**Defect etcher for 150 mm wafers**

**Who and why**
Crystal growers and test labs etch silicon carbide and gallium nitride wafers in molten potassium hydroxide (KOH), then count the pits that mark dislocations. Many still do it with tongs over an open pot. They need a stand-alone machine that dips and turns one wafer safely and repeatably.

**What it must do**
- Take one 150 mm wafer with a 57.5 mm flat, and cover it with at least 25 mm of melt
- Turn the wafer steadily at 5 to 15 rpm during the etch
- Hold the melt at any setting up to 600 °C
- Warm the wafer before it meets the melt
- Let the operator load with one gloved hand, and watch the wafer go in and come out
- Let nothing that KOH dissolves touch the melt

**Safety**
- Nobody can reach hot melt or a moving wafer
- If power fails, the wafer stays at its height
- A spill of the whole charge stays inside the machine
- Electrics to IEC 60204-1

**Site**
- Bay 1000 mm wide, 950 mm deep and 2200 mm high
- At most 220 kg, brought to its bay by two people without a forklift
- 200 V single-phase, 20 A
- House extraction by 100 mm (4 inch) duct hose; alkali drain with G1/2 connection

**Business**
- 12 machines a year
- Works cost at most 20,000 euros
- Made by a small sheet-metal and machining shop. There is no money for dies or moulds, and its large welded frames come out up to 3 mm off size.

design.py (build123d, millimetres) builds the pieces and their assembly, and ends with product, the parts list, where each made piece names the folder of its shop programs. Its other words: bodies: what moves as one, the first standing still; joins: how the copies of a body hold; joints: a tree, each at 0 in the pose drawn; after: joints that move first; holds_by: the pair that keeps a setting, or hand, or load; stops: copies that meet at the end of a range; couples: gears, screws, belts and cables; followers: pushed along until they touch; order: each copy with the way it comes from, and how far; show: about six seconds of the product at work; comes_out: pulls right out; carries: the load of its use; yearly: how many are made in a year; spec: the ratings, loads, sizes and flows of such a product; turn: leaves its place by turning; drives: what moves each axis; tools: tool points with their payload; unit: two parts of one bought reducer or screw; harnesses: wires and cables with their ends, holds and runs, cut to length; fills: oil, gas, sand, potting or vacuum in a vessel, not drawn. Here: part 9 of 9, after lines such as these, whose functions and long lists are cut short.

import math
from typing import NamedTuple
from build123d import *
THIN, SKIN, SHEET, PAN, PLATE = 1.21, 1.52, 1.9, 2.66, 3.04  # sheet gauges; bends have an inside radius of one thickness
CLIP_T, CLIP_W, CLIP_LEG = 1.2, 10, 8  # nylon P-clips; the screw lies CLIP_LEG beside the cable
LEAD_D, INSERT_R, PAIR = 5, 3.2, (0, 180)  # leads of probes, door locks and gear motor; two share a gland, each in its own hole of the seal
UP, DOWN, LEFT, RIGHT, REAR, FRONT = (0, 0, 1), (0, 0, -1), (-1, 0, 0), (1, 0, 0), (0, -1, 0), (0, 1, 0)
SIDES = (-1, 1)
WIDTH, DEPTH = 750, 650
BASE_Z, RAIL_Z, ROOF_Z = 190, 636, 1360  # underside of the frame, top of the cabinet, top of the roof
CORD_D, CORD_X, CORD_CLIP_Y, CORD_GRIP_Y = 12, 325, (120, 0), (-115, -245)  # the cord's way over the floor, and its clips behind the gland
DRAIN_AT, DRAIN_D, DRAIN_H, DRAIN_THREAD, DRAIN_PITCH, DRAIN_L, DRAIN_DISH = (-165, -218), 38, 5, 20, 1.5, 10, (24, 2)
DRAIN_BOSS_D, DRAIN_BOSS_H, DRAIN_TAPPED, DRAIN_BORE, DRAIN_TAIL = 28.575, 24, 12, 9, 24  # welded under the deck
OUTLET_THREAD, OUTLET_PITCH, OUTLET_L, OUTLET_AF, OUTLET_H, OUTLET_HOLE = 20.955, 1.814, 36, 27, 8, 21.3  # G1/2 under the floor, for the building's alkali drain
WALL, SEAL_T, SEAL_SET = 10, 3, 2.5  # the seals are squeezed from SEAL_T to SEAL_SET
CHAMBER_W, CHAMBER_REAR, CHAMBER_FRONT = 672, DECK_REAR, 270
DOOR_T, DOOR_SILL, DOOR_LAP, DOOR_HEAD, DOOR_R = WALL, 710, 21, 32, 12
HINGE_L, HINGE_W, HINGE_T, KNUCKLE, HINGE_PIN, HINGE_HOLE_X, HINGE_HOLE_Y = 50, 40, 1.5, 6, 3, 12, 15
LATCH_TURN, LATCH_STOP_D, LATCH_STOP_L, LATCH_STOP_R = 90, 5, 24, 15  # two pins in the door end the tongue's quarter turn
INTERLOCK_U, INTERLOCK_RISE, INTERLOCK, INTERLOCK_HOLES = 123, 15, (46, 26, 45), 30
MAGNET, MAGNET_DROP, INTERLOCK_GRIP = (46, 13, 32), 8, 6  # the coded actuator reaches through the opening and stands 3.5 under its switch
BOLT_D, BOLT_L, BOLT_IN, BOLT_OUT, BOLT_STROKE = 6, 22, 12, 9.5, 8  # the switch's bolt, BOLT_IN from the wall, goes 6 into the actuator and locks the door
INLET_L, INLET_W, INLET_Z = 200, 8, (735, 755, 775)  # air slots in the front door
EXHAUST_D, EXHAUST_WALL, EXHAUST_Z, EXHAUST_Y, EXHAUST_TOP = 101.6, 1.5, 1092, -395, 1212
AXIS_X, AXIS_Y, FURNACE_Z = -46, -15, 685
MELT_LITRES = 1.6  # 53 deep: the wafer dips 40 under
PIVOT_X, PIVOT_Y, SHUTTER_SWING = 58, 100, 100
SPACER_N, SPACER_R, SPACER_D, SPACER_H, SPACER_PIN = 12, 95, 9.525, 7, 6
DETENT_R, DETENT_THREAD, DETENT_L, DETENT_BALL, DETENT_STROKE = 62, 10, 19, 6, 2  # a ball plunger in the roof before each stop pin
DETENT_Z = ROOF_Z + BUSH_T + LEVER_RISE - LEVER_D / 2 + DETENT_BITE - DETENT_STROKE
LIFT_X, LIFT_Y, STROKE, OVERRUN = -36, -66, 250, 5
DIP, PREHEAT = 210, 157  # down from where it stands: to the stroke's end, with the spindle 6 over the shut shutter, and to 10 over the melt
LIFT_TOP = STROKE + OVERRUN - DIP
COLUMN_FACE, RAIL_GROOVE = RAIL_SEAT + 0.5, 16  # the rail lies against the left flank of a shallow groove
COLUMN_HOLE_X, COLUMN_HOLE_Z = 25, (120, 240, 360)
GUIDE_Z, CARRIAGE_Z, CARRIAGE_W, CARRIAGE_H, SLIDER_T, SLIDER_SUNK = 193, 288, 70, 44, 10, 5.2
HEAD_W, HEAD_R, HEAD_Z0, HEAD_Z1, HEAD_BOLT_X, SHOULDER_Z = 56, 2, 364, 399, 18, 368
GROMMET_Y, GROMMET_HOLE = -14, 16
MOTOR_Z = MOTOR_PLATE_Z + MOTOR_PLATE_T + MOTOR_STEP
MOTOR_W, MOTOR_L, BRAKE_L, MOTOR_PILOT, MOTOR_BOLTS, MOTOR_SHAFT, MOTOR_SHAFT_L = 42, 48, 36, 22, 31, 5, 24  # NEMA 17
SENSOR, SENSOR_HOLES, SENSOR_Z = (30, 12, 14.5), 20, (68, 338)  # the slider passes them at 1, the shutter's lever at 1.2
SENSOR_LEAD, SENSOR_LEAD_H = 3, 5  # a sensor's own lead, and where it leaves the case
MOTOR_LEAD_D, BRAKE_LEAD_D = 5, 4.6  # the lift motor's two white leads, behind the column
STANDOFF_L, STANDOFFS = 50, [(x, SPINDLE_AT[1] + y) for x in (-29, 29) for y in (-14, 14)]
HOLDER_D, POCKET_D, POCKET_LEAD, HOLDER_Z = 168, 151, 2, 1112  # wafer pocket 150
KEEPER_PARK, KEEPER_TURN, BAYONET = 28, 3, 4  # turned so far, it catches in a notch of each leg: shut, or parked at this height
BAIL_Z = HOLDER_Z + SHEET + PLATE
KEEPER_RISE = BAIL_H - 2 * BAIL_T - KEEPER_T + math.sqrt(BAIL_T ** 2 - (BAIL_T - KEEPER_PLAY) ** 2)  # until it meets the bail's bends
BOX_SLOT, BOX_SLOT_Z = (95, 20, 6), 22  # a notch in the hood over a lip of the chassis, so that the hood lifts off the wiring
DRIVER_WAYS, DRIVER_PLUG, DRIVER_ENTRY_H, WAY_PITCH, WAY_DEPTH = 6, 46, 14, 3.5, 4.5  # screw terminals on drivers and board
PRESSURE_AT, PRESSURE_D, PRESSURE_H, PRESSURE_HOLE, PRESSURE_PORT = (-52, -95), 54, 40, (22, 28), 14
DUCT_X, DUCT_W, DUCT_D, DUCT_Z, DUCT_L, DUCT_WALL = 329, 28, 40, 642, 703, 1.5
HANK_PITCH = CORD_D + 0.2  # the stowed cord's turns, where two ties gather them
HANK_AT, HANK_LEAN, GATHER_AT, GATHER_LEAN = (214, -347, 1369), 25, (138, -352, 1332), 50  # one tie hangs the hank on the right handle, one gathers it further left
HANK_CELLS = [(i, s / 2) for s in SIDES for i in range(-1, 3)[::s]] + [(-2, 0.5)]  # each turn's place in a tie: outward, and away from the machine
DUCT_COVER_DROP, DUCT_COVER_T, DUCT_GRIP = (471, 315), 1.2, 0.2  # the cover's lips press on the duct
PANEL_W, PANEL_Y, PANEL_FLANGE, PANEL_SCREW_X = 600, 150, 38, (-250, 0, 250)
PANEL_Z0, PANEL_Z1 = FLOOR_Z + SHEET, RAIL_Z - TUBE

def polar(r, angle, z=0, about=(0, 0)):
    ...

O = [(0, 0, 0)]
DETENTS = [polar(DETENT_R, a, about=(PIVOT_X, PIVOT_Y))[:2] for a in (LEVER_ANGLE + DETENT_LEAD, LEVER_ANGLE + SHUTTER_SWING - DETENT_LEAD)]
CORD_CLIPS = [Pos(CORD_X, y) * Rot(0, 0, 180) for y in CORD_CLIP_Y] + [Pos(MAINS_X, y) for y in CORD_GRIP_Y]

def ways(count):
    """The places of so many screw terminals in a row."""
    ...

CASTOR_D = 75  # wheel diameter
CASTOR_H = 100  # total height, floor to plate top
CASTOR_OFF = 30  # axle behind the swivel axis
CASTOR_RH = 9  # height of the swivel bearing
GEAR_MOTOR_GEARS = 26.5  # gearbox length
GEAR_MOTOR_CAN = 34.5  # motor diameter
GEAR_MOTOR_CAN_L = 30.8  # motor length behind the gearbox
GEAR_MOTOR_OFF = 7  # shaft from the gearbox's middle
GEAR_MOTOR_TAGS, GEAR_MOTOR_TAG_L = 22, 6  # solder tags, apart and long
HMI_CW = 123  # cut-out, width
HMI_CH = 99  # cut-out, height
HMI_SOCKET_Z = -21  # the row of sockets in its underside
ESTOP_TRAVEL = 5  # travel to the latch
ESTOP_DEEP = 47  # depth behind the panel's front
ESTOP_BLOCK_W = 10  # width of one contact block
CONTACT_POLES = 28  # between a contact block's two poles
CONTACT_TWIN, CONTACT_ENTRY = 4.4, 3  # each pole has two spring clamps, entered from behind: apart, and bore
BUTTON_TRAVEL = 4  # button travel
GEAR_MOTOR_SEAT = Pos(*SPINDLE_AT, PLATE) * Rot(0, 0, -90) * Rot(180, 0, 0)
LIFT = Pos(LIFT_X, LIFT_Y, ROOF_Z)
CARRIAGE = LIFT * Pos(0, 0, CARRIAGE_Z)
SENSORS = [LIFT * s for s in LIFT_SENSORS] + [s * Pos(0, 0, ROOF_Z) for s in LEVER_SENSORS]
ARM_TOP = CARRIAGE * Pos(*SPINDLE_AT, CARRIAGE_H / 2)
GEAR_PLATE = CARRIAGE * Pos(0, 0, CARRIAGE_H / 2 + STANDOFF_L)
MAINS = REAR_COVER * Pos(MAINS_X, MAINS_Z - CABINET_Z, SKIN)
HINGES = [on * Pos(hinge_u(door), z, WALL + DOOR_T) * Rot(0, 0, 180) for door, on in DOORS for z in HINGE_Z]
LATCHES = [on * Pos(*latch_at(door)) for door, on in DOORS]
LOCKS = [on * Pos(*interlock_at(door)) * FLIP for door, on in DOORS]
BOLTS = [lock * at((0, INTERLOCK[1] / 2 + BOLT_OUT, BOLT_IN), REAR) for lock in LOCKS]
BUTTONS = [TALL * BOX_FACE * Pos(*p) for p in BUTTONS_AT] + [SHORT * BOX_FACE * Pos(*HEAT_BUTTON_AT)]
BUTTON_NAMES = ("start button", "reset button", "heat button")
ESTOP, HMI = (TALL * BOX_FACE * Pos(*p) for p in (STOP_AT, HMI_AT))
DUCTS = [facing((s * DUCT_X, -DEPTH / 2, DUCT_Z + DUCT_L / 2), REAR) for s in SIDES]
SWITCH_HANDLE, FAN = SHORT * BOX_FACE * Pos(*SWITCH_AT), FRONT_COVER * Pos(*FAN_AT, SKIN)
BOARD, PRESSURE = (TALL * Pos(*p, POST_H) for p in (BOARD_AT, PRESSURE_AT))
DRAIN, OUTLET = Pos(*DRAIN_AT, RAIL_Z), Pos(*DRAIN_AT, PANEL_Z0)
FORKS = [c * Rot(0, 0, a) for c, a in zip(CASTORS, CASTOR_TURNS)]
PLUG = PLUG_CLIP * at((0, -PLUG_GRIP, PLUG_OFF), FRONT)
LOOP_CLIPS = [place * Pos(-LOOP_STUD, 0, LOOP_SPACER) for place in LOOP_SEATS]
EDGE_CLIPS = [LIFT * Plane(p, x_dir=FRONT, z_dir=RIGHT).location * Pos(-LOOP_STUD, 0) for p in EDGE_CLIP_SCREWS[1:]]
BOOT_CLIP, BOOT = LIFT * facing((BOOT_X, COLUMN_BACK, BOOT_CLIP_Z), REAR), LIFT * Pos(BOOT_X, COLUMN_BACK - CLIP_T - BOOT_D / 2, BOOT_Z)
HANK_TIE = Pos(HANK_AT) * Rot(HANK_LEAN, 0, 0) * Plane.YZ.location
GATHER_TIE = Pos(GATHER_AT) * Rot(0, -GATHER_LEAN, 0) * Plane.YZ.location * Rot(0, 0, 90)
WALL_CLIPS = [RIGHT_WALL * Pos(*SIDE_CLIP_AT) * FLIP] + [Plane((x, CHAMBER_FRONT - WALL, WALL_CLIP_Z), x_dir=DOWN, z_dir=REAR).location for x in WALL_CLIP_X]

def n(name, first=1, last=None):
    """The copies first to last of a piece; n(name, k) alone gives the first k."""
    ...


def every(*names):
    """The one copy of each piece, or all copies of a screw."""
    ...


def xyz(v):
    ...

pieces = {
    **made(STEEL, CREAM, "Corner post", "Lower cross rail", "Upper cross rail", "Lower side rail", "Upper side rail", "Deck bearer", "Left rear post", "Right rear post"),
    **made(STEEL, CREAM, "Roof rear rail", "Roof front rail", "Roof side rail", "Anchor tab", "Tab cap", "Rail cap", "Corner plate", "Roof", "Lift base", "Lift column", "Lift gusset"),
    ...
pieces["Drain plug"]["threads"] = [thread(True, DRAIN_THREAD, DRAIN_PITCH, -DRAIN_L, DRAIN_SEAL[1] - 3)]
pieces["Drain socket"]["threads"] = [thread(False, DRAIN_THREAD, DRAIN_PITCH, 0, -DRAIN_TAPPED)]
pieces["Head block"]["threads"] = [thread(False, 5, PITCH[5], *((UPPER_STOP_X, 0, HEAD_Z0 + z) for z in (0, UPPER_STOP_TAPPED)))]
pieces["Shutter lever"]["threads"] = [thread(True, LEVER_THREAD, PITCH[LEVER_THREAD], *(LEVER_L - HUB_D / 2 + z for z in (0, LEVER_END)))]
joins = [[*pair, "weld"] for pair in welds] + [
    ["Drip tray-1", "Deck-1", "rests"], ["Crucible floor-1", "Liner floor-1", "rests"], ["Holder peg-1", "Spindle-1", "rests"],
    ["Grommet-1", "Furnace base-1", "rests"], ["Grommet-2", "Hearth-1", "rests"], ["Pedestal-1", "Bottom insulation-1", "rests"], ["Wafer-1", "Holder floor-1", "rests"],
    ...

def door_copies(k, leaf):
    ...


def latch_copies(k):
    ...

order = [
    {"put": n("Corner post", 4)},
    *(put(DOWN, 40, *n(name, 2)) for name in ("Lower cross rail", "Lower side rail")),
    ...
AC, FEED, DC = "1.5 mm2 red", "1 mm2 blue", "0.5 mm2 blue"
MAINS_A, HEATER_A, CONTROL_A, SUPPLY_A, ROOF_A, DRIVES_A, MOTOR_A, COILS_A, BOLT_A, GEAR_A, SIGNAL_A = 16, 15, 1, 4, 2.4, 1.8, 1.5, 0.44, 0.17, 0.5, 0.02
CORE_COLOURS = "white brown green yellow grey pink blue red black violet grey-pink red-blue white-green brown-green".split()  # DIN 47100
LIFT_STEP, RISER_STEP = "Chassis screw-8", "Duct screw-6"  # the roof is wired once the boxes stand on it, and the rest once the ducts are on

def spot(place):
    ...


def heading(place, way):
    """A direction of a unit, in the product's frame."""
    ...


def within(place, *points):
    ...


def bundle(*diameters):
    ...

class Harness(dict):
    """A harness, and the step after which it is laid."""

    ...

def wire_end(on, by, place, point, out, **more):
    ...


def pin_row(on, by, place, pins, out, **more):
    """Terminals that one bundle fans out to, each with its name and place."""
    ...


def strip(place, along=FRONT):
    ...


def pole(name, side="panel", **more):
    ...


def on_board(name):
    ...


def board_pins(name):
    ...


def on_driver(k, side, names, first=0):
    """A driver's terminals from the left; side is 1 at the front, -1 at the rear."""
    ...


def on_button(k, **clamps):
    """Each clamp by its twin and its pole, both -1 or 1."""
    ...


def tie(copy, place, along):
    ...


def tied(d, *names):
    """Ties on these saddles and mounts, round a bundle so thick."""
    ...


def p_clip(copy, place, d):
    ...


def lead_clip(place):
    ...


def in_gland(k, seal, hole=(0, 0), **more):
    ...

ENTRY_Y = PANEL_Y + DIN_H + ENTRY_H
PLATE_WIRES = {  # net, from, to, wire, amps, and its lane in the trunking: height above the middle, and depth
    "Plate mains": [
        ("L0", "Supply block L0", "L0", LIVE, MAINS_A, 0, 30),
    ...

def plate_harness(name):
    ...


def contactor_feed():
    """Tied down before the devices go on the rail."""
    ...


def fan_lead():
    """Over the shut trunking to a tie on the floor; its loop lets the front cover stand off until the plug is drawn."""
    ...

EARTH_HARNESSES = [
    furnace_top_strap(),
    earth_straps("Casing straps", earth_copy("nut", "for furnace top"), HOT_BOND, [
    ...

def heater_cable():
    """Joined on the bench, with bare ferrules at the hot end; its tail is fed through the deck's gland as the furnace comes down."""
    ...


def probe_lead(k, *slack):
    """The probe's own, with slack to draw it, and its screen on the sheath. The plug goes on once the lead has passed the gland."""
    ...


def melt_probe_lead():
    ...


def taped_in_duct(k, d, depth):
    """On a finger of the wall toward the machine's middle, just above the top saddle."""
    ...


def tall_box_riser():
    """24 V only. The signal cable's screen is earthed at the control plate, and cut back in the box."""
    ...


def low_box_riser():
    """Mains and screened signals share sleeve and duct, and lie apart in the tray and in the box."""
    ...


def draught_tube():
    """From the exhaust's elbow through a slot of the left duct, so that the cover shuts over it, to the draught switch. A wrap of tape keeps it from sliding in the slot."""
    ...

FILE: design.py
# ---- The tall box
def tall_box_wiring():
    """Done on the bench: from the board to both drivers, the draught switch, the buttons and the touch panel."""
    stop = {net: ((k // 2 - 1) * ESTOP_BLOCK_W + CONTACT_TWIN / 2, SIDES[k % 2] * CONTACT_POLES / 2, -ESTOP_DEEP) for k, net in enumerate(board_pins("stop"))}
    draught = {net: (x, PRESSURE_D / 2 + WAY_DEPTH, DRIVER_ENTRY_H) for net, x in zip(board_pins("draught"), ways(2))}
    units = {  # each with the current that its supply wires carry
        "stepper": (on_driver(0, 1, board_pins("stepper")), MOTOR_A), "speed": (on_driver(1, 1, board_pins("speed")), DRIVES_A - MOTOR_A),
        "draught": (pin_row("Draught switch-1", "ferrule", PRESSURE, draught, FRONT), COILS_A), "stop": (pin_row("Emergency stop contacts-1", "ferrule", ESTOP, stop, DOWN), COILS_A),
        **{name: (on_button(k, **{"+24V": (1, -1), name: (1, 1)}), SIGNAL_A) for k, name in enumerate(("start", "reset"))}}
    h = Harness("Tall box wiring", "Board screw-4", {
        "touch": on_board("touch"), "panel": wire_end("Touch panel-1", "pluggable 3.81 4", HMI, (-HMI_CW / 12, (1 - HMI_CH) / 2, HMI_SOCKET_Z), REAR, row=xyz(RIGHT))}, tied(LEAD_D, "touch lead"))
    for name, (end, amps) in units.items():
        h["ends"].update({name: on_board(name), f"{name} unit": end})
        h.run(name, f"{name} unit")
        for net, pin in board_pins(name).items():
            h.wire(net, f"{name}.{pin}", f"{name} unit.{net}", DC, round(amps, 2) if net in ("drives", "0V", "+24V", "draught", "heat") else SIGNAL_A)
    h.run("touch", "touch lead", "panel")
    h.cable("2x2x0.25 twisted pair cable, grey", LEAD_D, "touch", "panel",
            [(net, pin, pin, colour, 0.13 if "V" in net else SIGNAL_A) for (net, pin), colour in zip(board_pins("touch").items(), CORE_COLOURS)])
    return h

def door_lock_leads():
    """Potted into the locks, so that no contact stands in the fumes; they rise through the roof's gland to the board."""
    h = Harness("Door lock leads", LIFT_STEP, holds={f"wall {k}": lead_clip(clip) for k, clip in enumerate(WALL_CLIPS, 1)})
    clips = list(h["holds"])
    for k, (name, way) in enumerate((("front", []), ("side", [*clips, (-150, 228, 1305)]))):
        block = f"{name} door"
        h["holds"][f"{name} gland"] = gland = in_gland(3, "Two-hole insert-2", polar(INSERT_R, PAIR[1 - k]))
        h["ends"].update({f"{name} lock": wire_end(f"Door switch-{k + 1}", "lead", LOCKS[k], (INTERLOCK[0] / 2, 0, INTERLOCK_GRIP), RIGHT),
                          f"{name} in box": strip((*gland["at"][:2], ROOF_Z + 15), UP), block: on_board(block)})
        h.run(f"{name} lock", *way, f"{name} gland", f"{name} in box", block)
        cores = [(net, pin, f"{block}.{pin}", colour, BOLT_A if net in ("unlock", "0V") else SIGNAL_A) for (net, pin), colour in zip(board_pins(block).items(), CORE_COLOURS)]
        h.cable("6x0.25 PTFE cable, white", LEAD_D, f"{name} lock", f"{name} in box", cores, "0.25 mm2 PTFE")
    return h


# ---- The lift: the drives' cables and the sensors' leads cross the roof in two bundles, and nothing is fast to the guard
MOTOR_CORES, BRAKE_CORES, GEAR_CORES = {"A+": "black", "A-": "green", "B+": "red", "B-": "blue"}, {"brake+": "brown", "brake-": "white"}, {"M+": "red", "M-": "black"}
BOOT_PLUGS = {"motor": ("Nano-Fit 2x2", -2.4), "brake": ("Nano-Fit 2", 2.6)}  # side by side
MOTOR_CABLES = {"motor": ("4x0.34 cable, white", MOTOR_LEAD_D, MOTOR_CORES, MOTOR_A), "brake": ("2x0.34 cable, white", BRAKE_LEAD_D, BRAKE_CORES, 0.2)}
GEAR_PLUG = CARRIAGE * Pos(*STANDOFFS[-1], CARRIAGE_H / 2) * Pos(11, 0, 34)  # beside a standoff


def boot_plug(name, out, mates, **more):
    kind, x = BOOT_PLUGS[name]
    return wire_end("Connector boot-1", kind, BOOT, (x, 0, 0), out, row=xyz(RIGHT), mates=mates, **more)


def motor_cable(h, name, first, last, by_net=False):
    """A plug's pins have numbers, and a driver's terminals their nets' names."""
    kind, d, cores, amps = MOTOR_CABLES[name]
    h.cable(kind, d, first, last, [(net, k, net if by_net else k, colour, amps) for k, (net, colour) in enumerate(cores.items(), 1)])


def lift_motor_lead(name):
    """The motor's or the brake's own, out of the cover's grommet to its plug pair in the boot."""
    beside = LIFT * Pos(BOOT_PLUGS[name][1], 0)
    h = Harness(f"Lift {name} lead", "Motor grommet-1", {
        name: wire_end("Lift motor-1", "lead", beside, (0, GROMMET_Y, MOTOR_Z + MOTOR_L + BRAKE_L), UP),
        "plug": boot_plug(name, UP, f"Lift drives.{name} plug", fitted_in_place=True, after=LIFT_STEP)})
    h.run(name, *within(beside, (0, GROMMET_Y, 560), (-12, -32, 580), (-24, -50, 555)), "plug")
    motor_cable(h, name, name, "plug")
    return h


def gear_motor_leads():
    """Soldered to its tags under shrink sleeves, tied to its can, and plugged on the carriage."""
    back = GEAR_PLATE * GEAR_MOTOR_SEAT * Pos(0, -GEAR_MOTOR_OFF, -GEAR_MOTOR_GEARS - GEAR_MOTOR_CAN_L)
    h = Harness("Gear motor leads", "Gear plate screw-4", {
        "tags": pin_row("Gear motor-1", "solder", back, {net: (s * GEAR_MOTOR_TAGS / 2, 0, -GEAR_MOTOR_TAG_L) for net, s in zip(GEAR_CORES, SIDES)}, DOWN),
        "plug": wire_end("Standoff-4", "Micro-Fit 2x1", GEAR_PLUG, O[0], UP, row=xyz(RIGHT), mates="Lift drives.gear plug", after=LIFT_STEP)},
        {"can": tie("Gear motor-1", spot(back) + Vector(GEAR_MOTOR_CAN / 2 + 1.5, 0, -12), DOWN)})
    h.run("tags", "can")
    h.run("can", "plug", cover="sleeve")
    for k, (net, colour) in enumerate(GEAR_CORES.items(), 1):
        h.wire(net, f"tags.{net}", f"plug.{k}", f"0.34 mm2 {colour}", GEAR_A)
    return h


def lift_drives():
    column, roof = ("column top", "column middle", "column foot"), ("drives corner", "drives right", "drives left")
    h = Harness("Lift drives", LIFT_STEP, {
        **{f"{name} plug": boot_plug(name, DOWN, f"Lift {name} lead.plug") for name in BOOT_PLUGS},
        "gear plug": wire_end("Standoff-4", "Micro-Fit 2x1", GEAR_PLUG, O[0], DOWN, row=xyz(RIGHT), mates="Gear motor leads.plug"),
        "motor": on_driver(0, -1, MOTOR_CORES), "brake": on_driver(0, -1, BRAKE_CORES, len(MOTOR_CORES)), "gear": on_driver(1, -1, GEAR_CORES)},
        {**tied(bundle(MOTOR_LEAD_D, BRAKE_LEAD_D), *column), **tied(bundle(MOTOR_LEAD_D, BRAKE_LEAD_D, LEAD_D), *roof, "drives entry"),
         **{name: lead_clip(clip) for name, clip in zip(("arm", "loop", "upper edge", "lower edge"), LOOP_CLIPS + EDGE_CLIPS)}})
    slack = within(LIFT, (-28, -66, 320), (0, -76, 300), (34, -72, 330), (42, -68, 385), (21, -64, 412))  # a spare turn, for changing the motor
    h.run(*column, LIFT * Pos(36, -100, 30), *roof, (-215, -245, ROOF_Z + BOX_SLOT_Z), "drives entry")
    h.run("gear plug", "arm", *within(LIFT, (49, 58, 170), (49, 12, 125), (49, -35, 170)), "loop", *within(LIFT, (46, -56, 255), (42, -72, 232)), "upper edge", "lower edge", roof[0])
    for name in MOTOR_CABLES:
        h.run(f"{name} plug", *slack, column[0])
        h.run("drives entry", name)
        motor_cable(h, name, f"{name} plug", name, by_net=True)
    h.run("drives entry", "gear")
    h.cable("2x0.34 robot cable, grey", LEAD_D, "gear plug", "gear", [(net, k, net, colour, GEAR_A) for k, (net, colour) in enumerate(GEAR_CORES.items(), 1)])
    return h


def sensor_leads():
    """The sensors' own; those of the shutter leave away from the lever's sweep."""
    trunk = ("sensors corner", "sensors right", "sensors left", "sensors entry", "sensors side", "sensors end")
    column = {f"column {k}": tie("Lift column-1", LIFT * Pos(COLUMN_HOLE_X + 5, COLUMN_FACE + SENSOR_LEAD / 2, z), DOWN) for k, z in enumerate(COLUMN_HOLE_Z[1::-1], 1)}
    h = Harness("Sensor leads", LIFT_STEP, holds={
        **column, **tied(SENSOR_LEAD, "beside bush"), **tied(bundle(*[SENSOR_LEAD] * 2), "before guard", "beside guard", "behind guard"), **tied(bundle(*[SENSOR_LEAD] * 4), *trunk)})
    for k, (name, side, way) in enumerate((("bottom", -1, ["behind guard"]), ("top", -1, [*column, *within(LIFT, (37, -37, 85), (40, -38, 40)), "behind guard"]),
                                           ("shut", -1, ["beside bush", "before guard"]), ("open", 1, ["before guard"]))):
        h["ends"].update({f"{name} sensor": wire_end(f"Proximity sensor-{k + 1}", "lead", SENSORS[k], (side * SENSOR[0] / 2, 0, SENSOR_LEAD_H), (side, 0, 0)), name: on_board(name)})
        h.run(f"{name} sensor", *way)
        h.run(trunk[-1], name)
        h.cable("3x0.14 cable, white", SENSOR_LEAD, f"{name} sensor", name,
                [(net, pin, pin, colour, SIGNAL_A) for (net, pin), colour in zip(board_pins(name).items(), ("brown", "black", "blue"))])
    h.run("before guard", "beside guard", trunk[0])
    h.run("behind guard", *trunk[:3], (-210, -232, ROOF_Z + BOX_SLOT_Z), *trunk[3:])
    return h


# ---- The mains cord: over the cabinet's floor, out by the gland, and stowed as it is shipped: up the right duct, hanked on the handle, its plug on the column
HANKS = [(86, 304, 1092, -342), (107, 295, 1097, -356), (124, 280, 1125, -344), (145, 270, 1153, -357),
         (151, 282, 1168, -370), (135, 335, 1141, -392), (82, 314, 1087, -379), (98, 254, 1190, -388)]  # each turn's left, right, bottom and y


def mains_cord():
    """The earth core has the longest way, so that it lets go last."""
    floor = {f"floor {k}": p_clip(f"Cord clip-{k}", Pos(0, 0, PANEL_Z0) * clip, CORD_D) for k, clip in enumerate(CORD_CLIPS, 1)}
    duct = {"behind cover": {"by": "tape", "on": "Rear cover-1", "at": [344, -DEPTH / 2 - SKIN - CORD_D / 2 - 1, 500], "along": heading(Rot(0, -20, 0), UP)},
            "duct head": taped_in_duct(1, CORD_D, DUCT_D - CORD_D / 2)}  # only taped, since it is drawn out on site
    z = PANEL_Z0 + CLIP_T + CORD_D / 2
    h = Harness("Mains cord", RISER_STEP, {
        "L": pole("Supply block L"), "N": pole("Supply block N"), "PE": pole("Earth block cord"), "at plate": strip((CORD_X, PANEL_Y + 6, z)),
        "plug": wire_end("Mains plug-1", "mould", PLUG, O[0], DOWN, after="Mains plug-1")},
        {**floor, **duct, "gland": in_gland(0, "Cord seal-1", along=xyz(REAR)), "clamp": {"by": "Cord clamp-1", "at": xyz(MAINS * Pos(0, 0, 57)), "along": xyz(REAR)}})
    for end, places in (("L", [(CORD_X, 182, z), (240, 182, z)]), ("N", [(CORD_X, 190, z), (224, 190, z), (224, ENTRY_Y, 265)]), ("PE", [(CORD_X, 235, z), (256, 235, z), (256, ENTRY_Y, 270)])):
        h.dress("at plate", *places, end)
    h.run("at plate", *floor, "gland", "clamp", (268, -426, 238), (320, -426, 252), (368, -390, 295), (384, -355, 360), (368, -336, 440), "behind cover")
    h.dress("behind cover", (334, -337, 530), *((334, -DEPTH / 2 - DUCT_D + CORD_D / 2, height) for height in (600, 750)), "duct head", duct="Wire duct-2")
    way = []
    for k, (i, j) in enumerate(HANK_CELLS):
        for name, copy, place in (("hang", "Hank tie-1", HANK_TIE), ("gather", "Cable tie-1", GATHER_TIE))[:1 + (k < len(HANKS))]:
            h["holds"][f"{name} {k + 1}"] = {"by": copy, "at": xyz(place * Pos(i * HANK_PITCH, j * HANK_PITCH)), "along": heading(place, DOWN), "after": copy}
            way.append(f"{name} {k + 1}")
        for left, right, bottom, y in HANKS[k:k + 1]:
            middle, half = Vector((left + right) / 2, y, (HANK_AT[2] + bottom) / 2), ((right - left) / 2, (HANK_AT[2] - bottom) / 2)
            way += [middle + Vector(half[0] * math.cos(a), 0, half[1] * math.sin(a)) for a in map(math.radians, range(180, 405, 45))]
    h.run("duct head", (320, -356, 1345), (285, -341, 1386), *way, (135, -370, 1380), (75, -338, 1392), (15, -296, 1386), (-28, -250, 1394), (-55, -190, 1416), "plug")
    h.cable("3x3.5 600 V cable, grey", CORD_D, "at plate", "plug", [("L0", "L", "L", "black", MAINS_A), ("N0", "N", "N", "white", MAINS_A), ("PE", "PE", "PE", "green-yellow", 0)], "3.5 mm2")
    return h


# Supplies:
#   200 V single-phase 20 A, of which 16 are drawn: plug, cord 3 x 3.5 mm2, supply block, by the switch cable 4 x 4 mm2 to the main switch on the low box and back, leakage breaker.
#   Supply block, terminals L0 and N0 and their orange wires are finger-safe, and stay live until the plug is drawn.
#   Earth block, in 4 mm2: to the frame, control plate, front cover, both roof boxes and the furnace's base; in 1.5 mm2 to the power supply.
#   Earth straps: frame to the deck and to the rear and side covers; the furnace's base to its top and to each casing half; low chassis to its hood. The tall box holds 24 V only.
#   200 V 15 A in 4 mm2: leakage breaker, both contactors in series, solid state relay, terminal H1, silicone heater cable, cold pin, coil, and back by H2 and the contactors' second poles.
#   200 V 1 A behind 6 A: control breaker to the power supply in 1.5 mm2, and by the cable 2 x 0.75 mm2 to the limiter and the temperature controller.
#   24 V, limited to 4 A: power supply, plus and minus blocks, to PLC, safety relay and the filter fan's plug, and by the safety cable 10 x 0.5 mm2 to the interface board.
#   0 V is earthed once, on the control plate. Each screen is earthed at one end.
#   On the board a 1 A fuse feeds touch panel, sensors, buttons, buzzer and the contactors' coils; a 3.15 A fuse feeds the safety relay's contact 13-14, and through it both drivers.
# Loads and inputs:
#   Lift motor, 1.5 A, and its brake, 0.2 A: stepper driver, two white cables up the column, a plug pair for each in the boot.
#   Gear motor, 0.5 A: speed controller, a flexing cable that hangs in a U beside the carriage, a plug pair on the carriage.
#   The lift's top and bottom sensors, the shutter's open and shut sensors, draught switch, start button and the driver's alarm: board, signal cable, PLC inputs.
#   Step, direction, turn, buzzer and the touch panel's RS-485 (A, B): PLC, signal cable, board.
#   Door bolts, 0.33 A for both: the PLC's unlock output, signal cable, board, door leads. Springs keep the doors locked, also without power.
#   The PLC draws the bolts at the touch panel's request, and only with the shutter shut and the holder at rest above it, or with the melt under 60 C.
#   Emergency stop and both door switches (shut and locked): in series on the board, in the safety relay's channels S11-S12 and S21-S22. The brake falls in without 24 V.
#   Reset button: through both contactors' mirror contacts 21-22 to S34, so that a welded contactor bars the next reset.
#   Contactors' coils: draught switch, the emergency stop's third contact, the safety relay's 33-34, the PLC's relay, the limiter, and the heat button, which both contacts 13-14 hold in.
#   So the emergency stop or an unlocked door cuts drives and heater, and loss of draught cuts the heater, whatever the PLC does.
#   The shutter is shut round the stem for preheating and etch, which keeps the melt's glow off the PVC walls.
#   Left open, it sets off the buzzer after 30 s (at once, if a door is unlocked) and cuts the heater after 60 s.
#   Control thermocouple: the controller, its set point limited to 600 C, which pulses the solid state relay by the heating cable. Limit thermocouple: the latching limiter. Both leads are blue, and part under the deck.
#   The controller's reading: 4 to 20 mA by the heating cable (temp+, temp-) to the PLC. The lift neither enters nor leaves the melt until that has stood over 420 C for 15 minutes.
#   It passes the shutter's level, down or up, only while the open sensor is on.
harnesses = [
    mains_cord(), contactor_feed(), *map(plate_harness, PLATE_WIRES), fan_lead(), *EARTH_HARNESSES, heater_cable(),
    probe_lead(0, (135, 215, 860), (155, 195, 780), (150, 90, 705)), probe_lead(1, (-262, 155, 950), (-274, 160, 890), (-255, 85, 730)), melt_probe_lead(),
    tall_box_riser(), low_box_riser(), draught_tube(), tall_box_wiring(), door_lock_leads(),
    *map(lift_motor_lead, MOTOR_CABLES), gear_motor_leads(), lift_drives(), sensor_leads(),
]

product = {
    "name": "Molten KOH defect etcher for 150 mm wafers",
    "yearly": 12,
    "pieces": pieces,
    "bodies": {
        "frame": ["Corner post-1"],
        "carriage": [*every("Guide block", "Slider", "Slider screw", "Nut block", "Nut block screw", "Ball nut", "Ball nut screw", "Spindle arm", "Arm screw"),
                     *every("Grease nipple", "Bearing cover screw"), "Loop clip-1", "Clip spacer-1", "Loop clip screw-1", *n("Bearing cover", 2), *n("Dowel", 2, 5),
                     *every("Gear motor plate", "Gear plate screw", "Gear motor", "Gear motor screw"), *n("Standoff", 4), *n("Spindle bearing outer", 2)],
        "spindle": [*every("Spindle", "Spindle spacer", "Spindle lock nut", "Spindle coupling", "Gear motor shaft"), *n("Spindle bearing inner", 2),
                    *every("Holder floor", "Holder ring", "Holder bail", "Holder stem", "Wafer"), *n("Heat baffle", 2), *n("Holder peg", 2)],
        "keeper": ["Holder keeper-1"],
        "screw": [*every("Ball screw", "Foot bearing inner", "Circlip", "Screw spacer", "Screw lock nut", "Lift coupling", "Lift motor shaft"), *n("Head bearing inner", 2)],
        "shutter": [*every("Shutter shaft", "Shutter plate", "Shutter shield", "Shutter hub", "Shutter collar", "Lever hub", "Shutter lever", "Ball knob"),
                    *n("Shutter spacer", SPACER_N), *n("Hub pin", 2), *n("Hub set screw", 2)],
        "shut detent": ["Detent ball-1"],
        "open detent": ["Detent ball-2"],
        "front door": door_copies(1, "Front door-1"),
        "side door": door_copies(2, "Side door-1"),
        "front latch": latch_copies(1),
        "side latch": latch_copies(2),
        "front bolt": ["Door bolt-1"],
        "side bolt": ["Door bolt-2"],
        "left duct cover": ["Duct cover-1"],
        "right duct cover": ["Duct cover-2"],
        "drain plug": ["Drain plug-1"],
        "main switch": ["Main switch handle-1"],
        "emergency stop": ["Emergency stop head-1"],
        **{name: [f"Button cap-{k}"] for k, name in enumerate(BUTTON_NAMES, 1)},
        **{f"castor {part} {k}": [f"Castor {part}-{k}"] for k in range(1, 5) for part in ("fork", "wheel")},
    },
    "joins": joins,
    "joints": [
        {"name": "shutter", "type": "hinge", "on": "frame", "moves": "shutter", "at": [PIVOT_X, PIVOT_Y, ROOF_Z], "axis": UP, "range": [0, SHUTTER_SWING],
         "holds_by": ["Detent ball-1", "Shutter lever-1"]},
        *({"name": f"{end} detent", "type": "slide", "on": "frame", "moves": f"{end} detent", "at": [*p, DETENT_Z], "axis": DOWN, "range": [0, DETENT_STROKE]}
          for end, p in zip(("shut", "open"), DETENTS)),
        {"name": "lift", "type": "slide", "on": "frame", "moves": "carriage", "at": xyz(CARRIAGE), "axis": UP, "range": [-DIP, LIFT_TOP], "after": {"shutter": SHUTTER_SWING}},
        {"name": "lift screw", "type": "hinge", "on": "frame", "moves": "screw", "at": xyz(LIFT * Pos(0, 0, SHOULDER_Z)), "axis": UP},
        {"name": "rotation", "type": "hinge", "on": "carriage", "moves": "spindle", "at": xyz(ARM_TOP), "axis": UP},
        {"name": "keeper", "type": "turn-slide", "on": "spindle", "moves": "keeper", "at": [AXIS_X, AXIS_Y, BAIL_Z], "axis": UP,
         "range": {"slide": [0, KEEPER_RISE], "turn": [0, KEEPER_TURN]}, "holds_by": "hand"},  # out of its notches it falls shut
        *(joint for k, (name, swing) in enumerate((("front", 171), ("side", 160))) for joint in (  # until the hinge's screws meet, and until the rear post
            {"name": f"{name} door", "type": "hinge", "on": "frame", "moves": f"{name} door", "at": xyz(HINGES[2 * k] * Pos(0, 0, KNUCKLE / 2)), "axis": DOWN,
             "range": [0, swing], "after": {f"{name} latch": LATCH_TURN, f"{name} bolt": BOLT_STROKE}, "holds_by": "hand"},
            {"name": f"{name} bolt", "type": "slide", "on": "frame", "moves": f"{name} bolt", "at": xyz(BOLTS[k] * Pos(0, 0, BOLT_L)), "axis": UP, "range": [0, BOLT_STROKE]},
            {"name": f"{name} latch", "type": "hinge", "on": f"{name} door", "moves": f"{name} latch", "at": xyz(LATCHES[k] * Pos(0, 0, WALL)),
             "axis": xyz(LATCHES[k].z_axis.direction), "range": [0, LATCH_TURN], "holds_by": [f"Wave washer-{k + 1}", f"Latch knob-{k + 1}"]})),
        *({"name": f"{name} duct cover", "type": "slide", "on": "frame", "moves": f"{name} duct cover", "at": xyz(DUCTS[k] * Pos(0, -DUCT_L / 2, DUCT_D)), "axis": UP,
           "range": [0, DUCT_COVER_DROP[k] + DUCT_L], "comes_out": True, "holds_by": [f"Duct cover-{k + 1}", f"Wire duct-{k + 1}"]} for k, name in enumerate(("left", "right"))),
        {"name": "drain plug", "type": "screw", "on": "frame", "moves": "drain plug", "at": xyz(DRAIN), "axis": UP, "pitch": DRAIN_PITCH,
         "range": [0, 360 * 2 * DRAIN_L / DRAIN_PITCH], "comes_out": True, "holds_by": ["Drain seal-1", "Drain plug-1"]},
        {"name": "main switch", "type": "hinge", "on": "frame", "moves": "main switch", "at": xyz(SWITCH_HANDLE), "axis": FRONT, "range": [0, 90],
         "holds_by": every("Main switch", "Main switch handle")},  # switch and buttons have their own detents and springs
        {"name": "emergency stop", "type": "slide", "on": "frame", "moves": "emergency stop", "at": xyz(ESTOP), "axis": REAR, "range": [0, ESTOP_TRAVEL],
         "holds_by": every("Emergency stop body", "Emergency stop head")},
        *({"name": name, "type": "slide", "on": "frame", "moves": name, "at": xyz(place), "axis": REAR, "range": [0, BUTTON_TRAVEL],
           "holds_by": [f"Button barrel-{k}", f"Button cap-{k}"]} for k, (name, place) in enumerate(zip(BUTTON_NAMES, BUTTONS), 1)),
        *(joint for k, fork in enumerate(FORKS, 1) for joint in (
            {"name": f"castor swivel {k}", "type": "hinge", "on": "frame", "moves": f"castor fork {k}", "at": xyz(fork * Pos(0, 0, -CASTOR_RH)), "axis": UP},
            {"name": f"castor wheel {k}", "type": "hinge", "on": f"castor fork {k}", "moves": f"castor wheel {k}",
             "at": xyz(fork * Pos(-CASTOR_OFF, 0, CASTOR_D / 2 - CASTOR_H)), "axis": xyz(fork.y_axis.direction)})),
    ],
    "stops": [
        {"joint": "shutter", "at": 0, "between": ["Shutter lever-1", "Stop pin-1"]},
        {"joint": "shutter", "at": SHUTTER_SWING, "between": ["Shutter lever-1", "Stop pin-2"]},
        {"joint": "lift", "at": LIFT_TOP, "between": ["Nut block-1", "Stop bolt-1"]},
        {"joint": "lift", "at": -DIP, "between": ["Nut block-1", "Stop bolt-2"]},
        {"joint": "keeper.slide", "at": 0, "between": ["Holder keeper-1", "Holder ring-1"]},
        {"joint": "keeper.slide", "at": KEEPER_RISE, "between": ["Holder keeper-1", "Holder bail-1"]},
        *({"joint": f"{name} latch", "at": angle, "between": [f"Latch tongue-{k + 1}", f"Latch stop-{2 * k + j}"]}
          for k, name in enumerate(("front", "side")) for j, angle in enumerate((0, LATCH_TURN), 1)),
    ],
    "followers": [{"joint": f"{end} detent", "between": [f"Detent ball-{k}", "Shutter lever-1"], "toward": -1} for k, end in enumerate(("shut", "open"), 1)],
    "couples": [{"follows": "lift screw", "drive": "lift", "ratio": -360 / 4, "between": ["Ball screw-1", "Ball nut-1"], "unit": True}],
    # Lift: 0.25 N m at 300 rpm and 0.42 N m at rest, on a lead of 4 at 90%, give 350 and 590 N.
    "drives": [
        {"joint": "lift", "by": ["Lift motor-1", "Lift motor shaft-1"], "rated": 300, "peak": 590, "speed": 20, "brake": True},
        {"joint": "rotation", "by": ["Gear motor-1", "Gear motor shaft-1"], "rated": 1, "peak": 2, "speed": 60, "brake": False},
        *({"joint": f"{name} bolt", "by": [f"Door switch-{k}", f"Door bolt-{k}"], "rated": 2, "peak": 4, "speed": 80, "brake": False} for k, name in enumerate(("front", "side"), 1)),
    ],
    "tools": [{"on": "Holder floor-1", "at": [AXIS_X, AXIS_Y, HOLDER_Z + SHEET], "payload_kg": 0.5}],
    "carries": [{"on": ["Holder floor-1"], "newtons": 5}, {"on": ["Crucible floor-1"], "newtons": 35}],
    "fills": [{"in": "Crucible floor-1", "of": "electrolyte", "litres": MELT_LITRES}],  # molten potassium hydroxide, 2.8 kg
    "harnesses": harnesses,
    "order": order,
    "show": [
        {"move": {"shutter": SHUTTER_SWING}, "seconds": 0.7},
        {"move": {"start button": BUTTON_TRAVEL}, "seconds": 0.2},
        {"move": {"start button": 0, "lift": -PREHEAT}, "seconds": 1},
        {"move": {"lift": -DIP, "rotation": 180}, "seconds": 0.7},
        {"move": {"shutter": 0, "rotation": 360}, "seconds": 0.7},
        {"move": {"rotation": 540}, "seconds": 0.7, "steady": True},
        {"move": {"shutter": SHUTTER_SWING, "rotation": 720}, "seconds": 0.7},
        {"move": {"lift": STROKE - DIP, "rotation": 810}, "seconds": 1.2},
        {"move": {"shutter": 0, "lift": 0}, "seconds": 0.6},
        {"move": {"front bolt": BOLT_STROKE, "side bolt": BOLT_STROKE, "front latch": LATCH_TURN, "side latch": LATCH_TURN}, "seconds": 0.4},
        {"move": {"front door": 80, "side door": 80}, "seconds": 1},
    ],
    "spec": {
        "grams": 190000,  # without the KOH charge
        "volts": 200, "watts": 3200, "rpm": 10, "wafer": 150, "range_c": [20, 600],
        "hot": {"Heating coil-1": 850},
        "flows": [{"of": "air", "bar": 0, "in": [0, CHAMBER_FRONT + DOOR_T / 2, INLET_Z[1]], "out": [0, EXHAUST_Y, EXHAUST_TOP - 5], "bore": INLET_W - 1},
                  {"of": "water", "bar": 0, "in": [*DRAIN_AT, RAIL_Z - DRAIN_BOSS_H + 5], "out": [*DRAIN_AT, PANEL_Z0 - OUTLET_L + 5], "bore": DRAIN_BORE - 1}],  # with the plug out
        "meets": ["KOH"],
        "wetted": [*every("Crucible floor", "Crucible wall", "Crucible lip", "Holder floor", "Holder ring", "Holder keeper", "Holder bail", "Holder stem"), "Holder peg-2"],
        "mates": [["Holder ring-1", "wafer pocket 150", [AXIS_X, AXIS_Y, HOLDER_Z + SHEET], UP], ["Drain outlet-1", "G1/2"]],
    },
}
